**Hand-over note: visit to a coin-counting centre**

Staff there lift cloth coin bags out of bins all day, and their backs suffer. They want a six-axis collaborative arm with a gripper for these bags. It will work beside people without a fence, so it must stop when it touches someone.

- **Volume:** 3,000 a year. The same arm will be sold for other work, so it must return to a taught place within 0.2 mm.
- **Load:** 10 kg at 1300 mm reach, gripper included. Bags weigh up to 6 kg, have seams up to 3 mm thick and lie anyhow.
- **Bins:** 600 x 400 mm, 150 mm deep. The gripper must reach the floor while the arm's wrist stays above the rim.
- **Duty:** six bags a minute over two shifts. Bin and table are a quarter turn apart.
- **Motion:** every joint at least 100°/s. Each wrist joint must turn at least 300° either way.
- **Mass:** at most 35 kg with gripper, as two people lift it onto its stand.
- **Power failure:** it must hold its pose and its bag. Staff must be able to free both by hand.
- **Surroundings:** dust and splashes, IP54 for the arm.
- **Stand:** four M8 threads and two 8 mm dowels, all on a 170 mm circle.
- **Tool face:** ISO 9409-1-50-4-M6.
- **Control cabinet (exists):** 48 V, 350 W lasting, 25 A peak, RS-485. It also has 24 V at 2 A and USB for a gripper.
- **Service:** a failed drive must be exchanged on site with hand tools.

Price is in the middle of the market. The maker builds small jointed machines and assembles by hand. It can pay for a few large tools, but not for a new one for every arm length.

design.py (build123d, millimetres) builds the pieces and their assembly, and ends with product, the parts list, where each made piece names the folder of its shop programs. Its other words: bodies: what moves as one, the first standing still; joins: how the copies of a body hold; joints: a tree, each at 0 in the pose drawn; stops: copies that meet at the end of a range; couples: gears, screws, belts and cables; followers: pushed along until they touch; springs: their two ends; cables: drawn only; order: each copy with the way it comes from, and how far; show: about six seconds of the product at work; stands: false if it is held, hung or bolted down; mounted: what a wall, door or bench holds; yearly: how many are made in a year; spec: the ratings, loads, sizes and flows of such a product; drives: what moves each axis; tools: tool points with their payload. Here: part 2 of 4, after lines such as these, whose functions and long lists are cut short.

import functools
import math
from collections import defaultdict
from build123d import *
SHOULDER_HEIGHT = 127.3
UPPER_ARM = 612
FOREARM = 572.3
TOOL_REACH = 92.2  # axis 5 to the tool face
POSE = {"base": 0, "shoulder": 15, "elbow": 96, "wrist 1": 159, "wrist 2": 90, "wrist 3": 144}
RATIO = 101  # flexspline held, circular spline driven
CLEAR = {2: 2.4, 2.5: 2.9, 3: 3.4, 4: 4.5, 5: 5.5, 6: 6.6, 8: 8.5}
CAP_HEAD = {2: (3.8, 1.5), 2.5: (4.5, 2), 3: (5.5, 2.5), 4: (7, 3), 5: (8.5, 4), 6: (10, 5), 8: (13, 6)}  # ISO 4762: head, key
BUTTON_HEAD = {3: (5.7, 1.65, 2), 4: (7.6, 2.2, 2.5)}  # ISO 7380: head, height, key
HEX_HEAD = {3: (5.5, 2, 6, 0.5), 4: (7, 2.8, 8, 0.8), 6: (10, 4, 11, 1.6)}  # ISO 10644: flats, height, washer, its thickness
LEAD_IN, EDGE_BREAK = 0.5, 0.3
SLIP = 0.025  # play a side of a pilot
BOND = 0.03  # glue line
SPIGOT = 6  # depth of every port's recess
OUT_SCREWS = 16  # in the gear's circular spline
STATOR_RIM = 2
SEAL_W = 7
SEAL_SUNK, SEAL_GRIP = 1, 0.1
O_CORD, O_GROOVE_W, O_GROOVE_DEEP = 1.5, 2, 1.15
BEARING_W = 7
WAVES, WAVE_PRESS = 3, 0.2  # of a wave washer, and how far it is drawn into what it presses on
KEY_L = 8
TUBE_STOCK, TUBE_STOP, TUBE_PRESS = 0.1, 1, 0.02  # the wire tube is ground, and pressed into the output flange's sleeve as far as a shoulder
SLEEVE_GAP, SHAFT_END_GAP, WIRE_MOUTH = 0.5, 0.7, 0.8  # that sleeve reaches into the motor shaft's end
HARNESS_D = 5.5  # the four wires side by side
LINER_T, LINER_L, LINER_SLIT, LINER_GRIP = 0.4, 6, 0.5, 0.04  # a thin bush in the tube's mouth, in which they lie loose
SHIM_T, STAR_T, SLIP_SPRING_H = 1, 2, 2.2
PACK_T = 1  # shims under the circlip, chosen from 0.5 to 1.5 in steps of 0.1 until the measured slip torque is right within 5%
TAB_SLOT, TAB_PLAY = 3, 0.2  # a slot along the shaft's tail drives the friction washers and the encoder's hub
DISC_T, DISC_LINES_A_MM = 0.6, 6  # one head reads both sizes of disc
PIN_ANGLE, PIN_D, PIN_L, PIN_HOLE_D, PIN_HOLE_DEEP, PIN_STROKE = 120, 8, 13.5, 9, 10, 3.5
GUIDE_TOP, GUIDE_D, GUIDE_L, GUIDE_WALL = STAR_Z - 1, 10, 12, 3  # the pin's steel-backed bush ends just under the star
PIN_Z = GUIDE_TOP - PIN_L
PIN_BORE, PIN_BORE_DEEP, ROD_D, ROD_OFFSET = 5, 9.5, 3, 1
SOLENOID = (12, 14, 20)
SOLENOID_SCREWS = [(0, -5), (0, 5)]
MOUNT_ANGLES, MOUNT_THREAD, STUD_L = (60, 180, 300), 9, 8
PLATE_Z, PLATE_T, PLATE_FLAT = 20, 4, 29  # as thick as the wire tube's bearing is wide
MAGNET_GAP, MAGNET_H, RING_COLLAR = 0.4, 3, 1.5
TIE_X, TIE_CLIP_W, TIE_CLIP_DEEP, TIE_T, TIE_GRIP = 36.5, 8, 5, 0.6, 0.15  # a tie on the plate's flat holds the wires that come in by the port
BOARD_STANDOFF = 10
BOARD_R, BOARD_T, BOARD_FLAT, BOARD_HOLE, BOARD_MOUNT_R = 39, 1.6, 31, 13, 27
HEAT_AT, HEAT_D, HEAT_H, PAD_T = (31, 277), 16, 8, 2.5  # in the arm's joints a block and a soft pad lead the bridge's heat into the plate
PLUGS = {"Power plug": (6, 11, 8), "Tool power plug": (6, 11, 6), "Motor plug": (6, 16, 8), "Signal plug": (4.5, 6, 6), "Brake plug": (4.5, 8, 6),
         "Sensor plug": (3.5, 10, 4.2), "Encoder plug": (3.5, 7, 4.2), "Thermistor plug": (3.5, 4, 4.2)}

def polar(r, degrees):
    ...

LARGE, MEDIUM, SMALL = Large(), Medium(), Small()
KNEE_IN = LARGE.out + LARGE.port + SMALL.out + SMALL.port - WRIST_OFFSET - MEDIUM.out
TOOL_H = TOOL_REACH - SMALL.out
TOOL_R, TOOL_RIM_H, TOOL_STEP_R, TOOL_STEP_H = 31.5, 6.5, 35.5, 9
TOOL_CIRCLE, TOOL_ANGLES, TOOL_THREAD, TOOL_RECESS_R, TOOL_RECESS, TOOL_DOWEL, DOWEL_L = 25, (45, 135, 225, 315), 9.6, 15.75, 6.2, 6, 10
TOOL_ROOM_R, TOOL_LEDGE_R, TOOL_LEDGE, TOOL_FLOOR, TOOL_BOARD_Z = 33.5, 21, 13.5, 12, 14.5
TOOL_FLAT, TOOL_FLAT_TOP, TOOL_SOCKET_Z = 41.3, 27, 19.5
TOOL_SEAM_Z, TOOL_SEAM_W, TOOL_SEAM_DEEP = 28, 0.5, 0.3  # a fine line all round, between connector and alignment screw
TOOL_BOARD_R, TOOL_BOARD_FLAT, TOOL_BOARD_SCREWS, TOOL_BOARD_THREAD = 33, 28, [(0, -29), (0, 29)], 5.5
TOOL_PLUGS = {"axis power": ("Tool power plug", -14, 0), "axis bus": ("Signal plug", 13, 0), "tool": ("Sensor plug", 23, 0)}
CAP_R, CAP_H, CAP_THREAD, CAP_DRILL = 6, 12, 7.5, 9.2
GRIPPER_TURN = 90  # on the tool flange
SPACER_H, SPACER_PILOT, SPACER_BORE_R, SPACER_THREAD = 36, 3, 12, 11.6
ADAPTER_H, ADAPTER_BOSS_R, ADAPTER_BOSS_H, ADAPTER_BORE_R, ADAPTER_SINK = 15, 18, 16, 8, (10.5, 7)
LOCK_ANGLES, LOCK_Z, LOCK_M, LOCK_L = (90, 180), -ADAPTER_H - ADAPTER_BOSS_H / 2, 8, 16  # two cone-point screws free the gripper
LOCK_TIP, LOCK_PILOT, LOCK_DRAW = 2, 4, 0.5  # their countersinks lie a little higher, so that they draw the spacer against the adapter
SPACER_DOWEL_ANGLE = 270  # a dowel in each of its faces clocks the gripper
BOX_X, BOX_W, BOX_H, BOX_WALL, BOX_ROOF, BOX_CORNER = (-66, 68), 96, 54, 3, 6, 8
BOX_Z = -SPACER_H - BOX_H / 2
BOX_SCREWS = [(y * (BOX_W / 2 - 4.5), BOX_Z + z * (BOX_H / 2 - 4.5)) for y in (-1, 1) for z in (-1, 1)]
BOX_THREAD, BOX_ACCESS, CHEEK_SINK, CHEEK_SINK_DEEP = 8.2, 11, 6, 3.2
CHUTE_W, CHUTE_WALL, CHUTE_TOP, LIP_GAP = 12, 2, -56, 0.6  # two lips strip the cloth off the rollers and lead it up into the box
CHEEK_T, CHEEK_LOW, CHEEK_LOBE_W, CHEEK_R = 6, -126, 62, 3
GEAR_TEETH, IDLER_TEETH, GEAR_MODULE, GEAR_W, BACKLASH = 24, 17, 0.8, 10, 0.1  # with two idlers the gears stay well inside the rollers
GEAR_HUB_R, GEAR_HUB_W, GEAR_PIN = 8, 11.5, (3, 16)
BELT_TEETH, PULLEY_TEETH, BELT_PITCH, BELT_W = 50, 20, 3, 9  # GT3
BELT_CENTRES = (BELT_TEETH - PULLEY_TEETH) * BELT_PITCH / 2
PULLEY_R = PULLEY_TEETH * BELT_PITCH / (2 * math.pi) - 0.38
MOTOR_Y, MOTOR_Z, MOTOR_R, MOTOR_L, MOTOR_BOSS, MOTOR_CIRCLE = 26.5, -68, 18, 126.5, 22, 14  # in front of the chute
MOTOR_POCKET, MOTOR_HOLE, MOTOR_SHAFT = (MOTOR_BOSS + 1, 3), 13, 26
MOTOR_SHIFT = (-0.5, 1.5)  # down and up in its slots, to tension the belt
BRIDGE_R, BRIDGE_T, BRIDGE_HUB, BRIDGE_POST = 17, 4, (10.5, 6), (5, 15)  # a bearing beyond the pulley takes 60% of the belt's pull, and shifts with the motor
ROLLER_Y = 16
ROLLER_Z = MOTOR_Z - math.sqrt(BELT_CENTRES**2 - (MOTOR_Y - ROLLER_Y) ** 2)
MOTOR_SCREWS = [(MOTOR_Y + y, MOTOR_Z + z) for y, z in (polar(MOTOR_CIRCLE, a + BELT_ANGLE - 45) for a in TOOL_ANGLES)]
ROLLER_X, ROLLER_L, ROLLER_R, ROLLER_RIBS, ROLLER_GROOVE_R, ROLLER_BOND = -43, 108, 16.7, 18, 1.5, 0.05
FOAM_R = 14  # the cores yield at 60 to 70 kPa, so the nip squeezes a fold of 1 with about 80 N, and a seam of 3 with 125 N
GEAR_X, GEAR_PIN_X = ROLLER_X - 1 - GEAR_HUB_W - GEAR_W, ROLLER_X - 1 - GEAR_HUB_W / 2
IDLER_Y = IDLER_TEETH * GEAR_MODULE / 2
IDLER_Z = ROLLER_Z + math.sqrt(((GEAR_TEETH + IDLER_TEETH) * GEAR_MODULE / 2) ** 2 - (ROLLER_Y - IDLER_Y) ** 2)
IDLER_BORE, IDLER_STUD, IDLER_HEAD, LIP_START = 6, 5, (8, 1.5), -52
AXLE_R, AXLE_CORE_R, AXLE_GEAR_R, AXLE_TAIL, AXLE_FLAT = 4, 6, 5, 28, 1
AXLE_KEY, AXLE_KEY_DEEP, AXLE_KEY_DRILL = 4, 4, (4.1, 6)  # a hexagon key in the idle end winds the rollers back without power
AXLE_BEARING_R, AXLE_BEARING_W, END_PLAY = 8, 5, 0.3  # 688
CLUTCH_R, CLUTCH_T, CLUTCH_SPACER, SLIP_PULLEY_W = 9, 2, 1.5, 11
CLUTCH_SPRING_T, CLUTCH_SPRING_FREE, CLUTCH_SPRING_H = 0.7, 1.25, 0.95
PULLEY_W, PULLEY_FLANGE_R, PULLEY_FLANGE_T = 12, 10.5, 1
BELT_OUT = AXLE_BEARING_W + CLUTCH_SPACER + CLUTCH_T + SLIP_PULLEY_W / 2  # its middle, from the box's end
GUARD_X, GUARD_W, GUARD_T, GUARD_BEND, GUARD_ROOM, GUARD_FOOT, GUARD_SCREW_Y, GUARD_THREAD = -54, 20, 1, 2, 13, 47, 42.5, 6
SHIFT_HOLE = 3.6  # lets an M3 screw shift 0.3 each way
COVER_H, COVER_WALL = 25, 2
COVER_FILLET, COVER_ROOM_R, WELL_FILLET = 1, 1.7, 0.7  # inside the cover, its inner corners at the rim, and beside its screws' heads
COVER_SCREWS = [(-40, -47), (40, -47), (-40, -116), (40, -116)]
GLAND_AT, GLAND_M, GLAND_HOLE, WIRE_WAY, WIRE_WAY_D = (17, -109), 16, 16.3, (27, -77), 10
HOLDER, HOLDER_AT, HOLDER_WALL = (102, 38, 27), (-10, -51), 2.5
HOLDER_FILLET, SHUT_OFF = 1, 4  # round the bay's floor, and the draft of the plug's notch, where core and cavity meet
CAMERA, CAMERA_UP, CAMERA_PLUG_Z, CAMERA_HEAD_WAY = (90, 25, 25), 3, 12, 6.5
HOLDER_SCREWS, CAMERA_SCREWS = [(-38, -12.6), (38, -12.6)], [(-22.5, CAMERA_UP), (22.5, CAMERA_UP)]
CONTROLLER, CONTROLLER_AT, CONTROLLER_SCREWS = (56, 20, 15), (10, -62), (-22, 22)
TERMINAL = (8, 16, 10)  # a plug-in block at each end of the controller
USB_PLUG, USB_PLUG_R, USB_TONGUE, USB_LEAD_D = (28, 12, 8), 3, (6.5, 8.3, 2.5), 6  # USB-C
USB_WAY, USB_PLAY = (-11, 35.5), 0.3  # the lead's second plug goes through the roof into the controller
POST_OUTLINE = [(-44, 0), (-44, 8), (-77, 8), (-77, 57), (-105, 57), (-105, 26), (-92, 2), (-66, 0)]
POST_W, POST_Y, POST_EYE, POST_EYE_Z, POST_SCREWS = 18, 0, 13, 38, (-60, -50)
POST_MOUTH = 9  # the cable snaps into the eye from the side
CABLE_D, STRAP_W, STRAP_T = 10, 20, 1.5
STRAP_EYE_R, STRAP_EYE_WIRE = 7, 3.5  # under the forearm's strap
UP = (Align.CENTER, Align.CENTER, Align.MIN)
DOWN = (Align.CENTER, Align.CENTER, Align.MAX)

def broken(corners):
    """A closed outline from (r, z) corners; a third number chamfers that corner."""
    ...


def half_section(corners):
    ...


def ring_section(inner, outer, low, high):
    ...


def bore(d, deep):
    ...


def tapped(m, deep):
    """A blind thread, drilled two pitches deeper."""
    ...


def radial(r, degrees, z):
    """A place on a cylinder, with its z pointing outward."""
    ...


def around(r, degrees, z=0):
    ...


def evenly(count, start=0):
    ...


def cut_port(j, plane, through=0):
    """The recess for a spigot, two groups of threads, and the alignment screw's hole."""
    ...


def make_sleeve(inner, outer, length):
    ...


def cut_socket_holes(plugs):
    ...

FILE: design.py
def tool_flange_sections():
    """The outside with the tool's recess, and the room for the board."""
    j, floor = SMALL, TOOL_H - SPIGOT
    return [(0, TOOL_RECESS), (TOOL_RECESS_R, TOOL_RECESS), (TOOL_RECESS_R, 0, LEAD_IN), (TOOL_R, 0, LEAD_IN), (TOOL_R, TOOL_RIM_H), (TOOL_STEP_R, TOOL_RIM_H, LEAD_IN),
            (TOOL_STEP_R, TOOL_STEP_H), (j.port_r, TOOL_STEP_H, 1), (j.port_r, TOOL_H, 0.3), (j.spigot_r, TOOL_H, 0.3), (j.spigot_r, floor), (TOOL_ROOM_R, floor, LEAD_IN),
            (TOOL_ROOM_R, TOOL_LEDGE), (TOOL_LEDGE_R, TOOL_LEDGE), (TOOL_LEDGE_R, TOOL_FLOOR), (0, TOOL_FLOOR)]


def make_tool_flange():
    with BuildPart() as flange:
        revolve(half_section(tool_flange_sections()), Axis.Z)
        revolve(half_section(ring_section(SMALL.port_r - TOOL_SEAM_DEEP, SMALL.r, TOOL_SEAM_Z, TOOL_SEAM_Z + TOOL_SEAM_W)), Axis.Z, mode=Mode.SUBTRACT)
        cut_port(SMALL, Plane.XY.offset(TOOL_H))
        with Locations(*[around(TOOL_CIRCLE, a) * Rot(180, 0, 0) for a in TOOL_ANGLES]):
            tapped(6, TOOL_THREAD)
        with Locations((TOOL_CIRCLE, 0, TOOL_RECESS)):
            bore(TOOL_DOWEL, TOOL_RECESS)
        with Locations(*[(x, y, TOOL_LEDGE) for x, y in TOOL_BOARD_SCREWS]):
            tapped(2.5, TOOL_BOARD_THREAD)
        with Locations((TOOL_FLAT, 0, TOOL_FLAT_TOP)):
            Box(10, 50, TOOL_FLAT_TOP, align=(Align.MIN, Align.CENTER, Align.MAX), mode=Mode.SUBTRACT)
        with Locations(radial(TOOL_FLAT, 0, TOOL_SOCKET_Z)):  # M8 x 1 for the connector
            bore(8, TOOL_FLAT - TOOL_ROOM_R + 1)
    return flange.part


def make_tool_board():
    with BuildPart() as board:
        with BuildSketch():
            Circle(TOOL_BOARD_R)
            with Locations((TOOL_BOARD_FLAT, 0)):
                Rectangle(TOOL_BOARD_R, 2 * TOOL_BOARD_R, align=(Align.MIN, Align.CENTER), mode=Mode.SUBTRACT)
            with Locations(*TOOL_BOARD_SCREWS):
                Circle(1.35, mode=Mode.SUBTRACT)
            cut_socket_holes(TOOL_PLUGS)
        extrude(amount=BOARD_T)
    return board.part


def connector_cap_section():
    return [(4, 0), (CAP_R, 0, 0.3), (CAP_R, CAP_H, 1.5), (0, CAP_H), (0, CAP_DRILL), (3.5, CAP_DRILL), (3.5, CAP_THREAD), (4, CAP_THREAD)]


def make_connector_cap():
    with BuildPart() as cap:
        revolve(half_section(connector_cap_section()), Axis.Z)
    return cap.part


# ---- Gripper ----
def gripper_adapter_section():
    pilot, boss, low = TOOL_RECESS_R - SLIP, ADAPTER_BOSS_R - SLIP, -ADAPTER_H - ADAPTER_BOSS_H
    return [(ADAPTER_BORE_R, low), (boss, low, 1), (boss, -ADAPTER_H), (TOOL_R, -ADAPTER_H, 0.3), (TOOL_R, 0, LEAD_IN),
            (pilot, 0), (pilot, SPACER_PILOT, LEAD_IN), (ADAPTER_BORE_R, SPACER_PILOT)]


def make_gripper_adapter():
    """It stays on the tool flange, ISO 9409-1-50-4-M6, when the gripper comes off its boss."""
    with BuildPart() as adapter:
        revolve(half_section(gripper_adapter_section()), Axis.Z)
        with Locations(*[around(TOOL_CIRCLE, a, -ADAPTER_H) * Rot(180, 0, 0) for a in TOOL_ANGLES]):
            bore(*ADAPTER_SINK)
            bore(CLEAR[6], ADAPTER_H)
        with Locations((TOOL_CIRCLE, 0, 0), around(TOOL_CIRCLE, SPACER_DOWEL_ANGLE, TOOL_RECESS - ADAPTER_H)):
            bore(TOOL_DOWEL, TOOL_RECESS)
        with Locations(*[radial(ADAPTER_BOSS_R, a, LOCK_Z + LOCK_DRAW) for a in LOCK_ANGLES]):
            Cone(0, LOCK_M / 2, LOCK_M / 2, align=DOWN, mode=Mode.SUBTRACT)
            bore(LOCK_PILOT, ADAPTER_BOSS_R - ADAPTER_BORE_R + 1)
    return adapter.part


def gripper_spacer_section():
    pilot, floor = TOOL_RECESS_R - SLIP, -ADAPTER_H - ADAPTER_BOSS_H - 1
    return [(SPACER_BORE_R, -SPACER_H - SPACER_PILOT), (pilot, -SPACER_H - SPACER_PILOT, LEAD_IN), (pilot, -SPACER_H), (TOOL_R, -SPACER_H, LEAD_IN), (TOOL_R, -ADAPTER_H, 0.3),
            (ADAPTER_BOSS_R, -ADAPTER_H, LEAD_IN), (ADAPTER_BOSS_R, floor), (SPACER_BORE_R, floor)]


def make_gripper_spacer():
    with BuildPart() as spacer:
        revolve(half_section(gripper_spacer_section()), Axis.Z)
        with Locations(*[around(TOOL_CIRCLE, a, -SPACER_H) * Rot(180, 0, 0) for a in TOOL_ANGLES]):
            tapped(6, SPACER_THREAD)
        with Locations(*[radial(TOOL_R, a, LOCK_Z) for a in LOCK_ANGLES]):
            bore(LOCK_M, TOOL_R - ADAPTER_BOSS_R + 1)
        with Locations(*[around(TOOL_CIRCLE, SPACER_DOWEL_ANGLE, z) for z in (-ADAPTER_H, TOOL_RECESS - SPACER_H)]):
            bore(TOOL_DOWEL, TOOL_RECESS)
    return spacer.part


def gripper_box_section():
    """Outside and inside of the extrusion as (y, z); its thick corners take the cheeks' screws, and its floor folds up into the chute."""
    y, low, high = BOX_W / 2, -SPACER_H - BOX_H, -SPACER_H
    inner, floor, roof = y - BOX_WALL, low + BOX_WALL, high - BOX_ROOF
    way, wall = CHUTE_W / 2, CHUTE_W / 2 + CHUTE_WALL
    lip = [(at, ROLLER_Z + math.sqrt((ROLLER_R + LIP_GAP) ** 2 - (ROLLER_Y - at) ** 2), 0.3) for at in (way, wall)]
    halves = ([(way, CHUTE_TOP, 2), *lip, (wall, low), (y, low, 1), (y, high, 1)],
              [(wall, CHUTE_TOP + CHUTE_WALL, 3), (wall, floor), (inner, floor, BOX_CORNER), (inner, roof, BOX_CORNER - 3)])
    return [broken(half + [(-at, *rest) for at, *rest in half[::-1]]) for half in halves]


def on_holder(spots):
    return [(HOLDER_AT[0] + x, HOLDER_AT[1] + z) for x, z in spots]


def make_gripper_box():
    outside, inside = gripper_box_section()
    with BuildPart() as box:
        with BuildSketch(Plane.YZ.offset(BOX_X[0])):
            Polygon(*outside, align=None)
            Polygon(*inside, align=None, mode=Mode.SUBTRACT)
        extrude(amount=BOX_X[1] - BOX_X[0])
        with Locations((LIP_START, 0, -SPACER_H - BOX_H)):  # the idlers run here
            Box(BOX_W, BOX_W, BOX_H, align=(Align.MAX, Align.CENTER, Align.MAX), mode=Mode.SUBTRACT)
        with Locations(*[Location((x, y, z), (0, math.copysign(90, x), 0)) for x in BOX_X for y, z in BOX_SCREWS]):
            tapped(3, BOX_THREAD)
        roof = [(2 * TOOL_RECESS_R, [(0, 0)]), (CLEAR[6], [polar(TOOL_CIRCLE, a) for a in TOOL_ANGLES]), (TOOL_DOWEL, [polar(TOOL_CIRCLE, SPACER_DOWEL_ANGLE - GRIPPER_TURN)]),
                (4, [(x, POST_Y) for x in POST_SCREWS])]
        for d, places in roof:
            with Locations(*[(x, y, -SPACER_H) for x, y in places]):
                bore(d, BOX_ROOF + 1)
        with BuildSketch(Plane.XY.offset(-SPACER_H)):
            with Locations(USB_WAY):
                RectangleRounded(USB_PLUG[1] + 2 * USB_PLAY, USB_PLUG[2] + 2 * USB_PLAY, USB_PLUG_R + USB_PLAY)
        extrude(amount=-BOX_ROOF - 1, mode=Mode.SUBTRACT)
        with Locations(*[around(TOOL_CIRCLE, a, BOX_Z) for a in TOOL_ANGLES]):  # for the driver
            bore(BOX_ACCESS, BOX_H)
        with Locations(*[Location((GUARD_X, y, -SPACER_H - BOX_H), (180, 0, 0)) for y in (-GUARD_SCREW_Y, GUARD_SCREW_Y)]):
            tapped(3, GUARD_THREAD)
        for d, spots in ((3, HOLDER_SCREWS), (CAMERA_HEAD_WAY, CAMERA_SCREWS)):
            with Locations(*[Location((x, -BOX_W / 2, z), (90, 0, 0)) for x, z in on_holder(spots)]):
                bore(d, BOX_WALL + BOX_CORNER)
        with Locations(*[Location((CONTROLLER_AT[0] + x, BOX_W / 2, CONTROLLER_AT[1]), (-90, 0, 0)) for x in CONTROLLER_SCREWS]):
            bore(CLEAR[3], BOX_WALL + 1)
    return box.part


def make_cheek(drive):
    """An end plate; z = 0 lies on the box. The drive cheek also carries the cover, and the motor, which shifts to tension the belt."""
    with BuildPart() as cheek:
        with BuildSketch() as outline:
            with Locations((0, -SPACER_H)):
                Rectangle(BOX_W, BOX_H, align=(Align.CENTER, Align.MAX))
                Rectangle(BOX_W if drive else CHEEK_LOBE_W, -SPACER_H - CHEEK_LOW, align=(Align.CENTER, Align.MAX))
            corners = outline.vertices()
            fillet([v for v in corners if v.Y > CHEEK_LOW + 1], CHEEK_R + 0.5 * (not drive))
            fillet(outline.vertices().group_by(Axis.Y)[0], CHEEK_R if drive else 13)
        extrude(amount=CHEEK_T)
        for d, places in cheek_holes(drive):
            with Locations(*[(x, y, CHEEK_T) for x, y in places]):
                bore(d, CHEEK_T)
        with Locations(*[(y, ROLLER_Z, AXLE_BEARING_W) for y in (-ROLLER_Y, ROLLER_Y)]):  # bearing 688, H7
            bore(2 * AXLE_BEARING_R, AXLE_BEARING_W)
        with Locations(*[(x, y, CHEEK_T) for x, y in BOX_SCREWS]):
            bore(CHEEK_SINK, CHEEK_SINK_DEEP)
        for wide, deep, places in motor_slots() if drive else ():
            with BuildSketch():
                with Locations(*[(x, y + sum(MOTOR_SHIFT) / 2) for x, y in places]):
                    SlotCenterToCenter(MOTOR_SHIFT[1] - MOTOR_SHIFT[0], wide, rotation=90)
            extrude(amount=deep, mode=Mode.SUBTRACT)
    return cheek.part


def motor_slots():
    """For the motor's boss and its screws: width, depth, places."""
    return [(*MOTOR_POCKET, [(MOTOR_Y, MOTOR_Z)]), (CLEAR[3], CHEEK_T, MOTOR_SCREWS)]


def cheek_holes(drive):
    holes = [(CLEAR[3], BOX_SCREWS), (13, [(-ROLLER_Y, ROLLER_Z), (ROLLER_Y, ROLLER_Z)])]
    return holes + drive * [(MOTOR_HOLE, [(MOTOR_Y, MOTOR_Z)]), (WIRE_WAY_D, [(-WIRE_WAY[0], WIRE_WAY[1])]), (3, COVER_SCREWS),
                            (IDLER_STUD, [(-IDLER_Y, IDLER_Z), (IDLER_Y, IDLER_Z)])]


def bearing_bridge_section():
    (hub, high), lip = BRIDGE_HUB, MOTOR_HOLE / 2
    return [(AXLE_BEARING_R, 0, 0.3), (BRIDGE_R, 0), (BRIDGE_R, BRIDGE_T), (hub, BRIDGE_T), (hub, high, 0.3), (lip, high), (lip, AXLE_BEARING_W + END_PLAY), (AXLE_BEARING_R, AXLE_BEARING_W + END_PLAY)]


def make_bearing_bridge():
    with BuildPart() as bridge:
        revolve(half_section(bearing_bridge_section()), Axis.Z)
        with Locations(*[around(MOTOR_CIRCLE, a, BRIDGE_T) for a in TOOL_ANGLES]):
            bore(CLEAR[3], BRIDGE_T)
    return bridge.part


def make_clutch_washer():
    """The axle's flat keys it, so that no slip reaches the springs and their nut."""
    with BuildPart() as washer:
        with BuildSketch() as outline:
            Circle(CLUTCH_R)
            Circle(AXLE_R + TAB_PLAY / 2, mode=Mode.SUBTRACT)
            with Locations((AXLE_R - AXLE_FLAT + TAB_PLAY / 2, 0)):
                Rectangle(2 * AXLE_FLAT, 2 * AXLE_R, align=(Align.MIN, Align.CENTER))
            fillet([v for v in outline.vertices() if 0 < abs(v.Y) < AXLE_R and v.X < AXLE_R], CLUTCH_T / 2)
        extrude(amount=CLUTCH_T)
    return washer.part


def roller_axle_section(driven):
    """Along z, with the gripper's x; the tail takes pulley and clutch on the front axle."""
    journal, gear, tail, end = AXLE_R + 0.003, AXLE_GEAR_R - 0.015, BOX_X[0] - (AXLE_TAIL if driven else CHEEK_T + 2), BOX_X[1] + CHEEK_T + 3
    return [(0, tail), (AXLE_R - 0.015, tail, LEAD_IN), (AXLE_R - 0.015, BOX_X[0] - CHEEK_T), (journal, BOX_X[0] - AXLE_BEARING_W), (journal, BOX_X[0]), (gear, BOX_X[0]), (gear, ROLLER_X - 1),
            (AXLE_CORE_R, ROLLER_X - 1, LEAD_IN), (AXLE_CORE_R, ROLLER_X + ROLLER_L + 1, LEAD_IN), (gear, ROLLER_X + ROLLER_L + 1), (gear, BOX_X[1] - END_PLAY), (journal, BOX_X[1] - END_PLAY),
            (journal, end, LEAD_IN), (0, end)]


def make_roller_axle(driven):
    with BuildPart() as axle:
        revolve(half_section(roller_axle_section(driven)), Axis.Z)
        with Locations(radial(GEAR_HUB_R, 0, GEAR_PIN_X)):
            bore(*GEAR_PIN)
        if driven:
            with Locations((AXLE_R - AXLE_FLAT, 0, BOX_X[0] - CHEEK_T)):
                Box(2 * AXLE_FLAT, 2 * AXLE_R, AXLE_TAIL, align=(Align.MIN, Align.CENTER, Align.MAX), mode=Mode.SUBTRACT)
            end = roller_axle_section(driven)[-1][1]
            with Locations((0, 0, end)):
                bore(*AXLE_KEY_DRILL)
            cut_key_socket(end, AXLE_KEY, AXLE_KEY_DEEP)
    return axle.part


def make_roller_core():
    return make_sleeve(AXLE_CORE_R + ROLLER_BOND, FOAM_R, ROLLER_L)


def make_roller():
    with BuildPart() as roller:
        with BuildSketch():
            Circle(ROLLER_R)
            with PolarLocations(ROLLER_R + 0.3, ROLLER_RIBS):
                Circle(ROLLER_GROOVE_R, mode=Mode.SUBTRACT)
            Circle(FOAM_R + ROLLER_BOND, mode=Mode.SUBTRACT)
        extrude(amount=ROLLER_L)
    return roller.part


def roller_gear_section():
    tip = GEAR_MODULE * (GEAR_TEETH / 2 + 1)
    return [(AXLE_GEAR_R, 0, LEAD_IN), (tip, 0), (tip, GEAR_W), (GEAR_HUB_R, GEAR_W), (GEAR_HUB_R, GEAR_W + GEAR_HUB_W, LEAD_IN), (AXLE_GEAR_R, GEAR_W + GEAR_HUB_W, LEAD_IN)]


def cut_teeth(teeth):
    """Involute gaps, the first at +x."""
    pitch, pressure = GEAR_MODULE * teeth / 2, math.radians(20)
    base, root = pitch * math.cos(pressure), pitch - 1.25 * GEAR_MODULE

    def flank(r):
        roll = math.acos(min(base / r, 1))
        return polar(r, math.degrees((math.pi * GEAR_MODULE / 2 + BACKLASH) / (2 * pitch) + math.tan(roll) - roll - math.tan(pressure) + pressure))

    with BuildSketch() as gap:
        with BuildLine():
            side = [flank(base + k * (pitch + 1.2 * GEAR_MODULE - base) / 4) for k in range(5)]
            other, foot = [(x, -y) for x, y in side], flank(root)
            Spline(*side)
            Spline(*other)
            Line(side[-1], other[-1])
            Polyline(side[0], foot, (foot[0], -foot[1]), other[0])
        make_face()
    with BuildSketch() as gaps:
        with PolarLocations(0, teeth):
            add(gap.sketch)
    extrude(gaps.sketch, GEAR_W, dir=(0, 0, 1), mode=Mode.SUBTRACT)


def make_roller_gear():
    with BuildPart() as gear:
        revolve(half_section(roller_gear_section()), Axis.Z)
        cut_teeth(GEAR_TEETH)
        with Locations(radial(GEAR_HUB_R, 0, GEAR_PIN_X - GEAR_X)):
            bore(*GEAR_PIN)
    return gear.part


def idler_gear_section():
    tip = GEAR_MODULE * (IDLER_TEETH / 2 + 1)
    return [(IDLER_BORE / 2, 0), (tip, 0), (tip, GEAR_W), (IDLER_BORE / 2, GEAR_W, 0.3)]


def make_idler_gear():
    with BuildPart() as gear:
        revolve(half_section(idler_gear_section()), Axis.Z)
        cut_teeth(IDLER_TEETH)
    return gear.part


def idler_pin_section():
    """z = 0 is the shoulder that is pressed against the drive cheek."""
    stud, journal, head, neck = (IDLER_STUD + 0.025) / 2, IDLER_BORE / 2 - 0.02, IDLER_HEAD[0] / 2, GEAR_X + GEAR_W + 0.1 - BOX_X[0]
    return [(0, -CHEEK_T), (stud, -CHEEK_T, 0.3), (stud, 0), (journal, 0), (journal, neck), (head, neck), (head, neck + IDLER_HEAD[1]), (0, neck + IDLER_HEAD[1])]


def make_idler_pin():
    with BuildPart() as pin:
        revolve(half_section(idler_pin_section()), Axis.Z)
    return pin.part


def make_gear_guard():
    """A bent strap under the box that keeps fingers and cloth out of the gears."""
    top, low, side = -SPACER_H - BOX_H, ROLLER_Z - GUARD_ROOM, ROLLER_Y + GUARD_ROOM
    inside, outside = [(side, low), (side + GUARD_T, top - GUARD_T)], [(side + GUARD_T, low - GUARD_T), (side, top)]
    half = [inside[0], outside[1], (GUARD_FOOT, top), (GUARD_FOOT, top - GUARD_T), inside[1], outside[0]]
    with BuildPart() as guard:
        with BuildSketch(Plane.YZ.offset(GUARD_X)) as section:
            Polygon(*half[::-1], *[(-y, z) for y, z in half], align=None)
            for bends, r in ((inside, GUARD_BEND), (outside, GUARD_BEND + GUARD_T)):
                fillet([v for v in section.vertices() if any(math.dist((abs(v.X), v.Y), bend) < 0.01 for bend in bends)], r)
        extrude(amount=GUARD_W / 2, both=True)
        fillet([e for e in guard.edges().filter_by(Axis.Z) if abs(e.center().Y) > GUARD_SCREW_Y], GUARD_BEND)
        with Locations(*[(GUARD_X, y, top) for y in (-GUARD_SCREW_Y, GUARD_SCREW_Y)]):
            bore(SHIFT_HOLE, GUARD_T)
    return guard.part


@functools.cache
def belt_cover_body(inset):
    """In the drive cheek's coordinates, z = 0 on its outer face; each screw sits in a well. With an inset, it is the room inside."""
    with BuildPart() as body:
        with BuildSketch():
            with Locations((0, (CHEEK_LOW - SPACER_H) / 2)):
                RectangleRounded(BOX_W - 2 * inset, -SPACER_H - CHEEK_LOW - 2 * inset, COVER_ROOM_R if inset else CHEEK_R + 0.5)
        extrude(amount=COVER_H - inset, taper=1.5)
        with BuildPart(mode=Mode.SUBTRACT) as wells:
            for x, y in COVER_SCREWS:
                with BuildSketch(Plane.XY.offset(COVER_WALL - inset)):
                    with Locations((x + math.copysign(6, x), y - 6 * (y < ROLLER_Z))):
                        RectangleRounded(19 + 2 * inset, 7 + 12 * (y < ROLLER_Z) + 2 * inset, 3.4 + inset)
                extrude(amount=COVER_H, taper=-1.5)
            if not inset:
                fillet(wells.edges().group_by(Axis.Z)[0], WELL_FILLET)
        if inset:
            fillet([edge for edge in body.edges(Select.NEW) if edge.bounding_box().size.Z > COVER_WALL], COVER_FILLET + 0.1)
            fillet(body.edges().group_by(Axis.Z)[-1], COVER_FILLET)
    return body.part


def make_belt_cover():
    with BuildPart() as cover:
        add(belt_cover_body(0))
        add(belt_cover_body(COVER_WALL), mode=Mode.SUBTRACT)
        with Locations(*[(x, y, COVER_WALL) for x, y in COVER_SCREWS]):
            bore(CLEAR[3], COVER_WALL)
        with Locations((-GLAND_AT[0], GLAND_AT[1], COVER_H)):
            bore(GLAND_HOLE, COVER_WALL)
    return cover.part


@functools.cache
def camera_holder_room():
    """The camera's bay, with a notch for its plug; z = 0 lies on the box."""
    with BuildPart() as room:
        with BuildSketch(Plane.XY.offset(HOLDER_WALL)):
            RectangleRounded(HOLDER[0] - 2 * HOLDER_WALL, HOLDER[1] - 2 * HOLDER_WALL, 2)
        extrude(amount=HOLDER[2] - HOLDER_WALL, taper=-1)
        fillet(room.edges().group_by(Axis.Z)[0], HOLDER_FILLET)
        with BuildSketch(Plane.XY.offset(CAMERA_PLUG_Z - 5)):
            with Locations((-HOLDER[0] / 2, CAMERA_UP + 4)):
                Rectangle(12, 13)
        extrude(amount=HOLDER[2] - CAMERA_PLUG_Z + 5, taper=-SHUT_OFF)
        with Locations(*HOLDER_SCREWS, *CAMERA_SCREWS):
            Cylinder(CLEAR[3] / 2, HOLDER_WALL, align=UP)
    return room.part


def camera_holder_skin():
    with BuildPart() as skin:
        with BuildSketch():
            RectangleRounded(*HOLDER[:2], 2 + HOLDER_WALL)
        extrude(amount=HOLDER[2], taper=-1)
    return skin.part


def make_camera_holder():
    with BuildPart() as holder:
        add(camera_holder_skin())
        add(camera_holder_room(), mode=Mode.SUBTRACT)
    return holder.part


def make_cable_post():
    """Lying flat: its y is the height above the box."""
    with BuildPart() as post:
        with BuildSketch() as outline:
            Polygon(*POST_OUTLINE, align=None)
            fillet([v for v in outline.vertices() if v.Y > 5 and v.X < -60], 4.5)
        extrude(amount=POST_W)
        with Locations(*[Location((x, POST_OUTLINE[1][1], POST_W / 2), (-90, 0, 0)) for x in POST_SCREWS]):
            bore(CLEAR[4], POST_OUTLINE[1][1])
        with Locations(Location((POST_OUTLINE[2][0], POST_EYE_Z, POST_W / 2), (0, 90, 0))):
            bore(POST_EYE, 30)
            Box(POST_W, POST_MOUTH, 30, align=(Align.MAX, Align.CENTER, Align.MAX), mode=Mode.SUBTRACT)
    return post.part


# ---- Bought parts ----
def cut_key_socket(top, flats, deep):
    with BuildSketch(Plane.XY.offset(top)) as socket:
        RegularPolygon(flats / 2, 6, major_radius=False)
    extrude(socket.sketch, -deep, mode=Mode.SUBTRACT)


def make_cap_screw(m, length):
    head, key = CAP_HEAD[m]
    with BuildPart() as screw:
        revolve(half_section([(0, -length), (m / 2, -length, 0.12 * m), (m / 2, 0), (head / 2, 0), (head / 2, m, 0.1 * m), (0, m)]), Axis.Z)
        cut_key_socket(m, key, 0.55 * m)
    return screw.part


def make_button_screw(m, length):
    head, high, key = BUTTON_HEAD[m]
    with BuildPart() as screw:
        Cylinder(head / 2, high, align=UP)
        fillet(screw.edges().sort_by(Axis.Z)[-1], 0.85 * high)
        Cylinder(m / 2, length, align=DOWN)
        cut_key_socket(high, key, 0.7 * high)
    return screw.part


def make_set_screw(m, length, tip=None):
    """With a flat point, or a cone that ends so wide."""
    with BuildPart() as screw:
        revolve(half_section([(0, -length), (m / 2, -length, (m - tip) / 2 if tip else 0.12 * m), (m / 2, 0), (0, 0)]), Axis.Z)
        cut_key_socket(0, m / 2, m / 2)
    return screw.part

def make_flange_screw(j):
    """Hexagon head with a captive washer; z = 0 is the washer's face."""
    flats, high, washer, t = HEX_HEAD[j.port_m]
    with BuildPart() as screw:
        revolve(half_section([(0, t - j.port_length), (j.port_m / 2, t - j.port_length, 0.4), (j.port_m / 2, 0), (washer / 2, 0), (washer / 2, t), (0, t)]), Axis.Z)
        with BuildSketch(Plane.XY.offset(t)):
            RegularPolygon(flats / 2, 6, major_radius=False, rotation=30)
        extrude(amount=high)
    return screw.part


def make_standoff(length):
    with BuildPart() as standoff:
        with BuildSketch():
            RegularPolygon(2.75, 6, major_radius=False, rotation=30)
        extrude(amount=length)
        Cylinder(1.5, STUD_L, align=DOWN)
        with Locations((0, 0, length)):
            bore(3, 7)
    return standoff.part


def make_dowel():
    with BuildPart() as dowel:
        revolve(half_section([(0, 0), (TOOL_DOWEL / 2, 0, 0.6), (TOOL_DOWEL / 2, DOWEL_L, 0.6), (0, DOWEL_L)]), Axis.Z)
    return dowel.part


def make_spring_pin(d, length):
    r = d / 2 + 0.02
    with BuildPart() as pin:
        revolve(half_section([(0.3 * d, -length), (r, -length, 0.08 * d), (r, 0, 0.08 * d), (0.3 * d, 0)]), Axis.Z)
        Box(d, 0.1 * d, length, align=(Align.MIN, Align.CENTER, Align.MAX), mode=Mode.SUBTRACT)
    return pin.part


def make_pin_bush():
    return make_sleeve(PIN_D / 2, GUIDE_D / 2 + 0.02, GUIDE_L)


def make_harness_bush(s):
    """It keeps the wires off the metal edge. Once they are threaded, it is opened round them at its slit and sprung into the tube."""
    outer, inner = s.tube_bore + LINER_GRIP, s.tube_bore + LINER_GRIP - LINER_T
    with BuildPart() as bush:
        revolve(half_section([(inner, 0, WIRE_MOUTH), (outer + WIRE_MOUTH, 0), (outer, WIRE_MOUTH), (outer, LINER_L, LINER_T / 2), (inner, LINER_L)]), Axis.Z)
        Box(2 * s.tube, LINER_SLIT, LINER_L, align=(Align.MIN, Align.CENTER, Align.MIN), mode=Mode.SUBTRACT)
    return bush.part


def make_wire_tie():
    """In the support plate's coordinates. Its head is left off, and it is drawn closed round the wires"""
    with BuildPart() as tie:
        with Locations((PLATE_FLAT + TIE_T, 0, PLATE_T / 2)):
            Box(TIE_CLIP_DEEP + TIE_T, TIE_CLIP_W, PLATE_T + 2 * TIE_T, align=(Align.MAX, Align.CENTER, Align.CENTER))
            Box(TIE_X - PLATE_FLAT, 2 * TIE_T, PLATE_T, align=(Align.MIN, Align.CENTER, Align.CENTER))
        with Locations((PLATE_FLAT, 0, PLATE_T / 2)):
            Box(TIE_CLIP_DEEP, TIE_CLIP_W, PLATE_T - 2 * TIE_GRIP, align=(Align.MAX, Align.CENTER, Align.CENTER), mode=Mode.SUBTRACT)
        with Locations((TIE_X, 0, PLATE_T)):
            Cylinder(HARNESS_D / 2 + TIE_T, PLATE_T, align=DOWN)
            bore(HARNESS_D, PLATE_T)
    return tie.part


def make_shim_pack(s):
    """Its shims are drawn as one"""
    return make_sleeve(s.tail + 0.05, s.shim_r, PACK_T)


def make_bridge_post():
    return make_sleeve(1.6, BRIDGE_POST[0] / 2, BRIDGE_POST[1])


def make_clutch_spacer():
    return make_sleeve(AXLE_R + 0.05, AXLE_GEAR_R + 0.5, CLUTCH_SPACER)


def make_clutch_spring():
    """Drawn at its free height about its middle; the rim is on top."""
    low, high = -CLUTCH_SPRING_FREE / 2, CLUTCH_SPRING_FREE / 2
    with BuildPart() as spring:
        revolve(half_section([(AXLE_R + 0.1, low), (CLUTCH_R, high - CLUTCH_SPRING_T), (CLUTCH_R, high), (AXLE_R + 0.1, low + CLUTCH_SPRING_T)]), Axis.Z)
    return spring.part


def make_gap_pad():
    with BuildPart() as pad:
        Cylinder(HEAT_D / 2, PAD_T, align=UP)
    return pad.part


def make_bearing_ring(inner, outer, wide, which):
    """The inner ring, or the outer ring with balls and shields."""
    split_r = inner + 0.32 * (outer - inner)
    land = outer - 0.3 * (outer - inner)
    race = lambda r: [(r, wide / 2 - 1), (r - 0.6, wide / 2), (r, wide / 2 + 1)]
    with BuildPart() as ring:
        if which == "inner":
            revolve(half_section([(inner, 0, 0.3), (split_r, 0), *race(split_r), (split_r, wide), (inner, wide, 0.3)]), Axis.Z)
        else:
            revolve(half_section([(split_r + 0.05, 0.3), (land, 0.3), (land, 0), (outer, 0, 0.3), (outer, wide, 0.3), (land, wide), (land, wide - 0.3),
                                  (split_r + 0.05, wide - 0.3), *race(split_r + 0.05)[::-1]]), Axis.Z)
    return ring.part


def make_wave_spring(inner, outer, strip, nest, high):
    """One washer of a nest that works at that height."""
    middle = (high - nest * strip) / 2
    edges = [Edge.make_spline([(*polar(r, a), middle + polar(middle + WAVE_PRESS, WAVES * a)[0]) for a in evenly(12 * WAVES)], periodic=True) for r in (inner, outer)]
    with BuildPart() as washer:
        extrude(Face.make_surface_from_curves(*edges), strip, dir=(0, 0, 1))
    return washer.part


def make_bearing_spring(s):
    return make_wave_spring(s.bearing_r - 3, s.bearing_r - 0.2, s.strip, s.preload_nest, s.preload_h)


def make_slip_spring(j):
    return make_wave_spring(j.shaft.tail + 0.15, j.shaft.shim_r - 0.2, j.shaft.slip_strip, j.slip_nest, SLIP_SPRING_H)


def make_circlip(s):
    inner, across = s.clip_groove, s.clip_gap / 2 + s.clip_hole
    down = math.sqrt((inner + s.clip_lug - s.clip_hole) ** 2 - across**2)
    with BuildPart() as clip:
        with BuildSketch() as flat:
            with Locations((0, 0.2 * s.clip_back)):
                Circle(inner + 0.8 * s.clip_back)
            with Locations((-across, -0.6 * inner), (across, -0.6 * inner)):
                Rectangle(2 * s.clip_hole, inner + s.clip_lug, align=(Align.CENTER, Align.MAX))
            Circle(inner + s.clip_lug, mode=Mode.INTERSECT)
            Circle(inner, mode=Mode.SUBTRACT)
            Rectangle(s.clip_gap, inner + 2 * s.clip_lug, align=(Align.CENTER, Align.MAX), mode=Mode.SUBTRACT)
            fillet(flat.vertices(), 0.15 * s.clip_back)
            with Locations((-across, -down), (across, -down)):
                Circle(s.clip_hole / 2, mode=Mode.SUBTRACT)
        extrude(amount=s.clip_t)
    return clip.part


def make_key(s):
    with BuildPart() as key:
        with BuildSketch():
            SlotOverall(KEY_L, s.key)
        extrude(amount=s.key)
    return key.part


def make_lip_seal(s):
    lip, r = s.rotor_seat - BOND, s.seal_r + SEAL_GRIP
    with BuildPart() as seal:
        revolve(half_section([(r, 0), (r, SEAL_W, 0.5), (lip + 0.8, SEAL_W), (lip + 0.8, 4), (lip, 2), (lip + 1, 0.8), (lip + 2.2, 0.8), (lip + 2.2, SEAL_W - 1.5), (r - 1.3, SEAL_W - 1.5), (r - 1.3, 0)]), Axis.Z)
    return seal.part


def make_o_ring(j):
    with BuildPart() as ring:
        Torus((j.o_ring + O_CORD) / 2, O_CORD / 2)
    return ring.part


def roller_race(j, r):
    """The vee of the crossed rollers between the gear's two rings."""
    middle, vee = (j.gear_face + j.seat - 3) / 2, j.gear_w / 7
    return [(r, middle - vee), (r + vee, middle), (r, middle + vee)]


def make_flexspline(j):
    """The hat-shaped flexspline with the output bearing's outer ring on its brim."""
    race, r = j.spline_r + 0.1, j.gear_r - 0.015
    with BuildPart() as hat:
        revolve(half_section([(j.pitch_r - 0.6, j.cam_z), (j.pitch_r, j.cam_z), (j.pitch_r, j.seat - 1), (race, j.seat - 1), *roller_race(j, race)[::-1], (race, j.gear_face),
                              (r, j.gear_face, 0.3), (r, j.seat, LEAD_IN), (j.pitch_r - 0.6, j.seat)]), Axis.Z)
        with Locations(*[around(j.gear_circle, a, j.seat) for a in evenly(j.gear_screws, 15)]):
            bore(CLEAR[j.gear_m], j.gear_w)
    return hat.part


def make_circular_spline(j):
    """The circular spline with the output bearing's inner ring."""
    teeth, r = j.cam_z + j.cam_w, j.spline_r - 0.015
    with BuildPart() as spline:
        revolve(half_section([(j.pitch_r + 0.1, j.spline_face), (r, j.spline_face, LEAD_IN), *roller_race(j, r), (r, j.seat - 3), (j.pitch_r + 1.5, j.seat - 3),
                              (j.pitch_r + 1.5, teeth), (j.pitch_r + 0.1, teeth)]), Axis.Z)
        with Locations(*[around(j.out_circle, a, j.spline_face + j.out_length - 3) for a in evenly(OUT_SCREWS)]):
            bore(j.gear_m, j.out_length - 3)
    return spline.part


def make_wave_generator(j):
    """The oval cam in its thin ball bearing, drawn round"""
    s, r = j.shaft, j.pitch_r - 0.7
    with BuildPart() as cam:
        revolve(half_section([(s.cam_seat, 0), (r - 5, 0), (r - 5, 1), (r - 1.5, 1), (r - 1.5, 0), (r, 0), (r, j.cam_w), (s.cam_seat, j.cam_w, 0.3)]), Axis.Z)
        Box(s.cam_seat - s.key_deep + s.key + 0.3, s.key + 0.03, j.cam_w, align=(Align.MIN, Align.CENTER, Align.MIN), mode=Mode.SUBTRACT)
    return cam.part


def make_stator(j):
    with BuildPart() as stack:
        revolve(half_section([(j.gap_r, 0), (j.stator_r, 0), (j.stator_r, j.stack, 0.4), (j.gap_r, j.stack)]), Axis.Z)
        with PolarLocations(j.gap_r, 18):
            Box(2.4, 1.2, j.stack, align=UP, mode=Mode.SUBTRACT)
    return stack.part


def make_windings(j):
    inner, outer = j.gap_r + 1.3, j.stator_r - STATOR_RIM - 1
    with BuildPart() as windings:
        for foot, head in ((0, -j.winding), (j.stack, j.stack + j.winding)):
            revolve(half_section([(inner, foot), (outer, foot), (outer, head, 1.2), (inner, head, 1.2)]), Axis.Z)
    return windings.part


def make_rotor(j):
    with BuildPart() as rotor:
        revolve(half_section([(j.shaft.rotor_seat, -1), (j.gap_r - 0.6, -1), (j.gap_r - 0.6, j.stack + 1), (j.shaft.rotor_seat, j.stack + 1, LEAD_IN)]), Axis.Z)
        if j.gap_r > 2 * j.shaft.rotor_seat:
            revolve(half_section(ring_section(j.shaft.rotor_seat + 3, j.gap_r - 7, -1, j.stack - 3)), Axis.Z, mode=Mode.SUBTRACT)
        with PolarLocations(j.gap_r - 0.6, 16):
            Box(4, 0.6, 4 * j.stack, mode=Mode.SUBTRACT)
    return rotor.part


def make_solenoid_frame():
    x, y, high = SOLENOID
    with BuildPart() as frame:
        Box(x, y, high, align=UP)
        with Locations((0, 0, 4)):
            Box(x, y - 2.4, high - 6, align=UP, mode=Mode.SUBTRACT)
        Hole(ROD_D / 2 + 0.05)
        with Locations(*[(*spot, 4) for spot in SOLENOID_SCREWS]):
            bore(2, 4)
    return frame.part


def make_solenoid_coil():
    return make_sleeve(3.05, 5.6, SOLENOID[2] - 6)


def make_solenoid_plunger():
    """Drawn pulled in: its rod holds the brake pin down, and its button frees the joint by hand."""
    low, top = PIN_Z + PIN_L - PLATE_Z - PLATE_T, SOLENOID[2] - 2 - PIN_STROKE
    with BuildPart() as plunger:
        revolve(half_section([(0, low), (ROD_D / 2, low, 0.3), (ROD_D / 2, 4), (3, 4), (3, top), (ROD_D / 2, top), (ROD_D / 2, SOLENOID[2] + 1), (0, SOLENOID[2] + 1)]), Axis.Z)
    return plunger.part


def make_encoder_disc(s):
    return make_sleeve(s.hub_r, s.disc_r, DISC_T)


def make_magnet_ring(s):
    return make_sleeve(s.ring_journal, s.magnet_r, MAGNET_H)


def make_sensor(high, screws, inward):
    """An encoder's reading head; it looks at its track near the origin."""
    with BuildPart() as head:
        with Locations((-inward, 0, 0)):
            Box(inward + screws[0][0] + 2.5, 2 * screws[1][1] + 5, high, align=(Align.MIN, Align.CENTER, Align.MIN))
        chamfer(head.edges().filter_by(Axis.Z), 1)
        with Locations(*[(*spot, high) for spot in screws]):
            bore(CLEAR[2], high)
    return head.part


def make_plug(name):
    """A keyed board socket and its latched plug, whose wires leave at the side, drawn as one piece"""
    x, y, high = PLUGS[name]
    with BuildPart() as plug:
        Box(x, y, high / 2, align=UP)
        Box(x - 0.8, y - 0.8, high, align=UP)
        with Locations((0, y / 2 - 0.4, 0)):
            Box(x / 3, 0.8, high - 0.5, align=UP)
    return plug.part


def make_board_washer():
    return make_sleeve(1.35, 3, TOOL_BOARD_Z - TOOL_LEDGE)


def make_panel_connector(thread, stem, flats, barrel, reach, pins):
    """z = 0 seats on the panel; the contacts stand in the barrel's mouth."""
    with BuildPart() as connector:
        Cylinder(thread / 2, stem, align=DOWN)
        with BuildSketch():
            RegularPolygon(flats / 2, 6, major_radius=False, rotation=30)
        extrude(amount=2.5)
        Cylinder(barrel / 2, reach, align=UP)
        with Locations((0, 0, reach)):
            bore(barrel - 1.6, reach - 3)
            with Locations((0, 0, -1), *[around(barrel / 4, a, -1) for a in evenly(pins - 1)]):
                Cylinder(barrel / 24, reach - 3, align=DOWN)
    return connector.part


def make_gear_motor():
    with BuildPart() as motor:
        Cylinder(MOTOR_R, MOTOR_L, align=DOWN)
        Cylinder(MOTOR_BOSS / 2, 2.5, align=UP)
        with Locations((0, 0, 2.5)):
            bore(2 * AXLE_R + 0.1, 14)
        with Locations(*[around(MOTOR_CIRCLE, a) for a in TOOL_ANGLES]):
            bore(3, 7)
    return motor.part


def make_gear_motor_shaft():
    with BuildPart() as shaft:
        revolve(half_section([(0, -11), (AXLE_R - 0.01, -11), (AXLE_R - 0.01, MOTOR_SHAFT, LEAD_IN), (0, MOTOR_SHAFT)]), Axis.Z)
        with Locations((AXLE_R - AXLE_FLAT, 0, BELT_OUT)):
            Box(2 * AXLE_FLAT, 2 * AXLE_R, PULLEY_W, align=(Align.MIN, Align.CENTER, Align.CENTER), mode=Mode.SUBTRACT)
    return shaft.part


def make_pulley(slips):
    """About its middle. The motor's has flanges and a set screw; the roller's has plain faces, and runs free on its axle."""
    wide = SLIP_PULLEY_W if slips else PULLEY_W - 2 * PULLEY_FLANGE_T
    with BuildPart() as pulley:
        Cylinder(PULLEY_R, wide)
        with Locations(*[around(PULLEY_R - 0.3, a, wide / 2) for a in evenly(PULLEY_TEETH)]):
            bore(1.9, wide)
        if not slips:
            with Locations(*[(0, 0, side * (wide + PULLEY_FLANGE_T) / 2) for side in (-1, 1)]):
                Cylinder(PULLEY_FLANGE_R, PULLEY_FLANGE_T)
            with Locations(radial(PULLEY_R, 0, 0)):
                bore(4, PULLEY_R)
        Hole(AXLE_R + 0.01 * slips)
    return pulley.part


def make_belt():
    """Its teeth are left off"""
    with BuildPart() as belt:
        with BuildSketch():
            with Locations((BELT_CENTRES / 2, 0)):
                SlotCenterToCenter(BELT_CENTRES, 2 * PULLEY_R + 2.4)
                SlotCenterToCenter(BELT_CENTRES, 2 * PULLEY_R, mode=Mode.SUBTRACT)
        extrude(amount=BELT_W)
    return belt.part


def make_camera():
    with BuildPart() as camera:
        with BuildSketch():
            RectangleRounded(*CAMERA[:2], 5)
        extrude(amount=CAMERA[2])
        with Locations(*[(x, 0, CAMERA[2]) for x in (-30, -13, 4, 20)]):
            bore(10, 0.8)
        with Locations(*[(x, 0, 4.5) for x, _ in CAMERA_SCREWS]):
            bore(3, 4.5)
        with Locations((-CAMERA[0] / 2, 4, CAMERA_PLUG_Z - HOLDER_WALL)):  # USB-C
            Box(2 * USB_TONGUE[0], *USB_TONGUE[1:], mode=Mode.SUBTRACT)
    return camera.part


def make_camera_plug():
    with BuildPart() as plug:
        Box(*USB_PLUG, align=(Align.MAX, Align.CENTER, Align.CENTER))
        fillet(plug.edges().filter_by(Axis.X), USB_PLUG_R)
        Box(*USB_TONGUE, align=(Align.MIN, Align.CENTER, Align.CENTER))
    return plug.part


def make_gripper_controller():
    with BuildPart() as controller:
        Box(*CONTROLLER, align=DOWN)
        with Locations(*[(side * (CONTROLLER[0] + TERMINAL[0]) / 2, 0, -CONTROLLER[2] / 2) for side in (-1, 1)]):
            Box(*TERMINAL)
        with Locations((USB_WAY[0] - CONTROLLER_AT[0], -CONTROLLER[1] / 2, USB_WAY[1] + BOX_WALL - BOX_W / 2)):  # USB-C
            Box(USB_TONGUE[1], 2 * USB_TONGUE[0], USB_TONGUE[2], mode=Mode.SUBTRACT)
        with Locations(*[(x, 0, 0) for x in CONTROLLER_SCREWS]):
            bore(3, 7)
    return controller.part


def make_gland():
    with BuildPart() as gland:
        with BuildSketch():
            RegularPolygon(9.5, 6, major_radius=False)
        extrude(amount=4)
        revolve(half_section([(0, -8), (GLAND_M / 2, -8), (GLAND_M / 2, 4), (9, 4), (9, 12, 2.5), (0, 12)]), Axis.Z)
        Hole(CABLE_D / 2)
    return gland.part


def make_thin_nut(m, flats):
    with BuildPart() as nut:
        with BuildSketch():
            RegularPolygon(flats / 2, 6, major_radius=False)
            Circle(m / 2, mode=Mode.SUBTRACT)
        extrude(amount=4)
    return nut.part


def make_grommet(cable, hole, panel):
    """Its slit is left off"""
    inner, r, low = cable / 2, hole / 2, -panel
    with BuildPart() as grommet:
        revolve(half_section([(inner, low - 1.2), (r + 1, low - 1.2, 0.8), (r + 1, low), (r, low), (r, 0), (r + 1, 0), (r + 1, 1.5, 0.8), (inner, 1.5, 0.8)]), Axis.Z)
    return grommet.part


def make_cable_plug():
    with BuildPart() as plug:
        revolve(half_section([(0, 0), (6, 0), (9, 14), (9, 38), (10, 38), (10, 54, 1), (7.5, 54), (7.5, 46), (0, 46)]), Axis.Z)
    return plug.part


def make_strap(tube_r, eye=False):
    """Wound round a tube and the gripper's cable, which lies at +x."""
    far = tube_r + CABLE_D / 2 + 0.5
    lean = math.degrees(math.acos((tube_r - CABLE_D / 2 - 0.3) / far))
    with BuildPart() as strap:
        for grown, mode in ((STRAP_T, Mode.ADD), (0, Mode.SUBTRACT)):
            (x0, y0), (x1, y1) = polar(tube_r + grown, lean), polar(CABLE_D / 2 + 0.3 + grown, lean)
            with BuildSketch():
                with BuildLine():
                    ThreePointArc((x0, y0), (-tube_r - grown, 0), (x0, -y0))
                    Line((x0, -y0), (far + x1, -y1))
                    ThreePointArc((far + x1, -y1), (far + CABLE_D / 2 + 0.3 + grown, 0), (far + x1, y1))
                    Line((far + x1, y1), (x0, y0))
                make_face()
            extrude(amount=STRAP_W / 2, both=True, mode=mode)
        if eye:
            with Locations((far + CABLE_D / 2 + STRAP_T + STRAP_EYE_R + 1, 0)):
                Torus(STRAP_EYE_R, STRAP_EYE_WIRE / 2)
    return strap.part


# ---- Where the modules stand ----
def behind(module, joint):
    """The wrist module whose port sits on this one's output."""
    return module * Rot(0, 0, -POSE[joint]) * Pos(0, 0, -SMALL.out - SMALL.port) * Rot(0, -90, 0)


BASE_MODULE = Pos(0, 0, SHOULDER_HEIGHT) * Rot(0, 0, POSE["base"])
SHOULDER_MODULE = BASE_MODULE * Pos(LARGE.port + LARGE.out, 0, 0) * Rot(0, 90, 0) * Rot(0, 0, 180 + POSE["shoulder"])
ELBOW_MODULE = SHOULDER_MODULE * Pos(UPPER_ARM, 0, 0) * Rot(0, 0, 180)
KNEE = ELBOW_MODULE * Pos(0, 0, -MEDIUM.out - KNEE_IN) * Rot(0, 0, 180 + POSE["elbow"])
WRIST_1_MODULE = KNEE * Pos(FOREARM, 0, 0) * Rot(0, 180, 0)
WRIST_2_MODULE = behind(WRIST_1_MODULE, "wrist 1")
WRIST_3_MODULE = behind(WRIST_2_MODULE, "wrist 2")
TOOL = WRIST_3_MODULE * Rot(0, 0, -POSE["wrist 3"]) * Pos(0, 0, -TOOL_REACH)
GRIPPER = TOOL * Rot(0, 0, GRIPPER_TURN)
FLOOR, FLIP = Location(), Rot(180, 0, 0)
ABOVE, BELOW, AHEAD, ASTERN = (0, 0, 1), (0, 0, -1), (1, 0, 0), (-1, 0, 0)

PLACES, BODIES = defaultdict(list), defaultdict(list, foot=[])
JOINS, JOINTS, STOPS, COUPLES, FOLLOWERS, DRIVES, SPRINGS, ORDER, CABLES = [], [], [], [], [], [], [], [], []


def put(piece, body, *places):
    """Adds copies of a piece to a body, and gives their names."""
    names = [f"{piece}-{len(PLACES[piece]) + k + 1}" for k in range(len(places))]
    PLACES[piece] += places
    BODIES[body] += names
    return names


def point(frame, *xyz):
    return [round(v, 4) for v in (frame * Pos(*xyz)).position]


def way(frame, direction):
    return [round(v, 7) for v in (frame * Pos(*direction)).position - frame.position]


def step(names, frame, direction, travel=160):
    return {"put": names, "from": way(frame, direction), "travel": travel}


def group(name, first, *steps):
    ORDER.append({"group": name, "steps": [{"put": first}, *steps]})
    return ["@" + name]


def twisted(names, j, port, side):
    """The keyholes go over the screws' heads, and a twist locks them; side 1 brings the flange, -1 the port."""
    return step(names, port, (0, 0, side), 40) | {"turn": {"at": point(port, 0, 0, 0), "axis": way(port, ABOVE), "angle": -side * j.twist}}


def join(kind, names, others):
    JOINS.extend([name, others[0], kind] for name in names)


def hinge(name, on, moves, frame, direction, **more):
    JOINTS.append({"name": name, "type": "hinge", "on": on, "moves": moves, "at": point(frame, 0, 0, 0), "axis": way(frame, direction), **more})


def port_screws(j, port, body):
    """They stand half a turn loose until the flange is on, and are then tightened with an open spanner"""
    return step(put(f"{j.name} flange screw", body, *[port * around(j.port_circle, a, j.lip) for a in j.port_angles]), port, ABOVE, 30)


def alignment_screw(j, port, body):
    """Only those of base and tool flange have a head; the others lie just under the skin."""
    headed = {"foot": "Base alignment screw", "hand": "Tool alignment screw"}
    piece, r = (headed[body], j.port_r) if body in headed else ("Alignment screw", j.port_r - 0.2)
    place = port * radial(r, j.align_angle, -SPIGOT / 2)
    return step(put(piece, body, place), place, ABOVE, 20)


def on_board(plugs, body, frame):
    return [put(kind, body, frame * Pos(x, y, BOARD_T))[0] for kind, x, y in plugs.values()]


def build_drive(axis, j, frame, port, case, output):
    """Motor, gear and output flange, which all go in from the output side; the shaft's tail is backed up for each press."""
    s, rotor_body = j.shaft, f"{axis} rotor"
    at = lambda z: frame * Pos(0, 0, z)
    turned = port * Pos(0, 0, j.out)
    housing = put(f"{j.name} housing", case, frame)
    stator = put(f"{j.name} stator", case, at(j.stack_z))
    windings = put(f"{j.name} windings", case, at(j.stack_z))
    preload = [put(f"{s.name} bearing spring", case, at(j.cup + BEARING_W + k * s.strip)) for k in range(s.preload_nest)]
    shaft = put(f"{j.name} motor shaft", rotor_body, frame)
    rotor = put(f"{j.name} rotor", rotor_body, at(j.stack_z))
    inner = put(f"Bearing {s.bearing} inner", rotor_body, at(j.cup), at(j.spline_face - BEARING_W))
    rear = put(f"Bearing {s.bearing} outer", case, at(j.cup))
    front = put(f"Bearing {s.bearing} outer", output, at(j.spline_face - BEARING_W))
    plate = put(f"{j.name} seal plate", case, at(j.seat))
    seal = put(f"{s.name} lip seal", case, at(j.seat + SEAL_SUNK - SEAL_W))
    o_ring = put(f"{j.name} O ring", case, at(j.seat + O_GROOVE_DEEP / 2))
    key = put(f"{s.name} key", rotor_body, frame * radial(s.cam_seat - s.key_deep, 0, j.cam_z + j.cam_w / 2))
    flexspline = put(f"{j.name} flexspline", case, frame)
    spline = put(f"{j.name} circular spline", output, turned)
    cam = put(f"{j.name} wave generator", rotor_body, at(j.cam_z))
    gear_screws = put(f"Cap screw M{j.gear_m}x{j.gear_length}", case, *[frame * around(j.gear_circle, a, j.gear_face) * FLIP for a in evenly(j.gear_screws, 15)])
    slide_ring = put(f"{j.name} slide ring", case, at(j.end - j.gap + 0.1))
    flange = put(f"{j.name} output flange", output, port)
    tube = put(f"{j.name} wire tube", output, turned * Pos(0, 0, j.flange_face + TUBE_STOP))
    guide = put("Pin bush", case, frame * around(j.pin_r, PIN_ANGLE, j.deck + GUIDE_TOP - GUIDE_L))
    out_screws = put(f"Cap screw M{j.gear_m}x{j.out_length}", output, *[turned * around(j.out_circle, a, j.flange_face + j.head_deep) * FLIP for a in evenly(OUT_SCREWS)])
    for kind, names, on in (("glue", stator, housing), ("glue", rotor, shaft), ("press", tube, flange), ("press", inner + cam, shaft), ("press", seal, plate),
                            ("press", guide, housing)):
        join(kind, names, on)
    hinge(rotor_body, case, rotor_body, at(j.cup), ABOVE)
    COUPLES.append({"follows": rotor_body, "drive": axis, "ratio": RATIO if axis == "elbow" else -RATIO, "between": cam + spline, "unit": True})
    DRIVES.append({"joint": axis, "by": stator + rotor, "rated": j.rated, "peak": j.peak, "speed": j.speed, "brake": True})
    shaft_group = group(f"{axis} shaft", shaft, step(rotor, frame, BELOW), step(inner[:1] + rear, frame, ABOVE))
    seal_group = group(f"{axis} seals", plate, step(seal, frame, BELOW), step(o_ring, frame, BELOW))
    flange_group = group(f"{axis} flange", flange, step(tube, frame, ABOVE))
    return housing, [step(guide, frame, ABOVE), *[step(names, frame, BELOW) for names in (stator + windings, *preload[::-1], shaft_group, seal_group)],
                     {"put": key, "path": [way(frame, (s.key + 1, 0, 0)), way(frame, (0, 0, -60))]},
                     *[step(names, frame, BELOW) for names in (flexspline + spline + cam, gear_screws, inner[1:] + front, slide_ring, flange_group, out_screws)]]


def heat_path(deck, case):
    at = lambda z: deck * around(*HEAT_AT, PLATE_Z + z)
    block, screw, pad = put("Heat block", case, at(PLATE_T)), put("Cap screw M3x10", case, at(0) * FLIP), put("Gap pad", case, at(PLATE_T + BOARD_STANDOFF - PAD_T))
    join("glue", pad, block)
    return [step(block, deck, ABOVE), step(screw, deck, BELOW), step(pad, deck, ABOVE)]
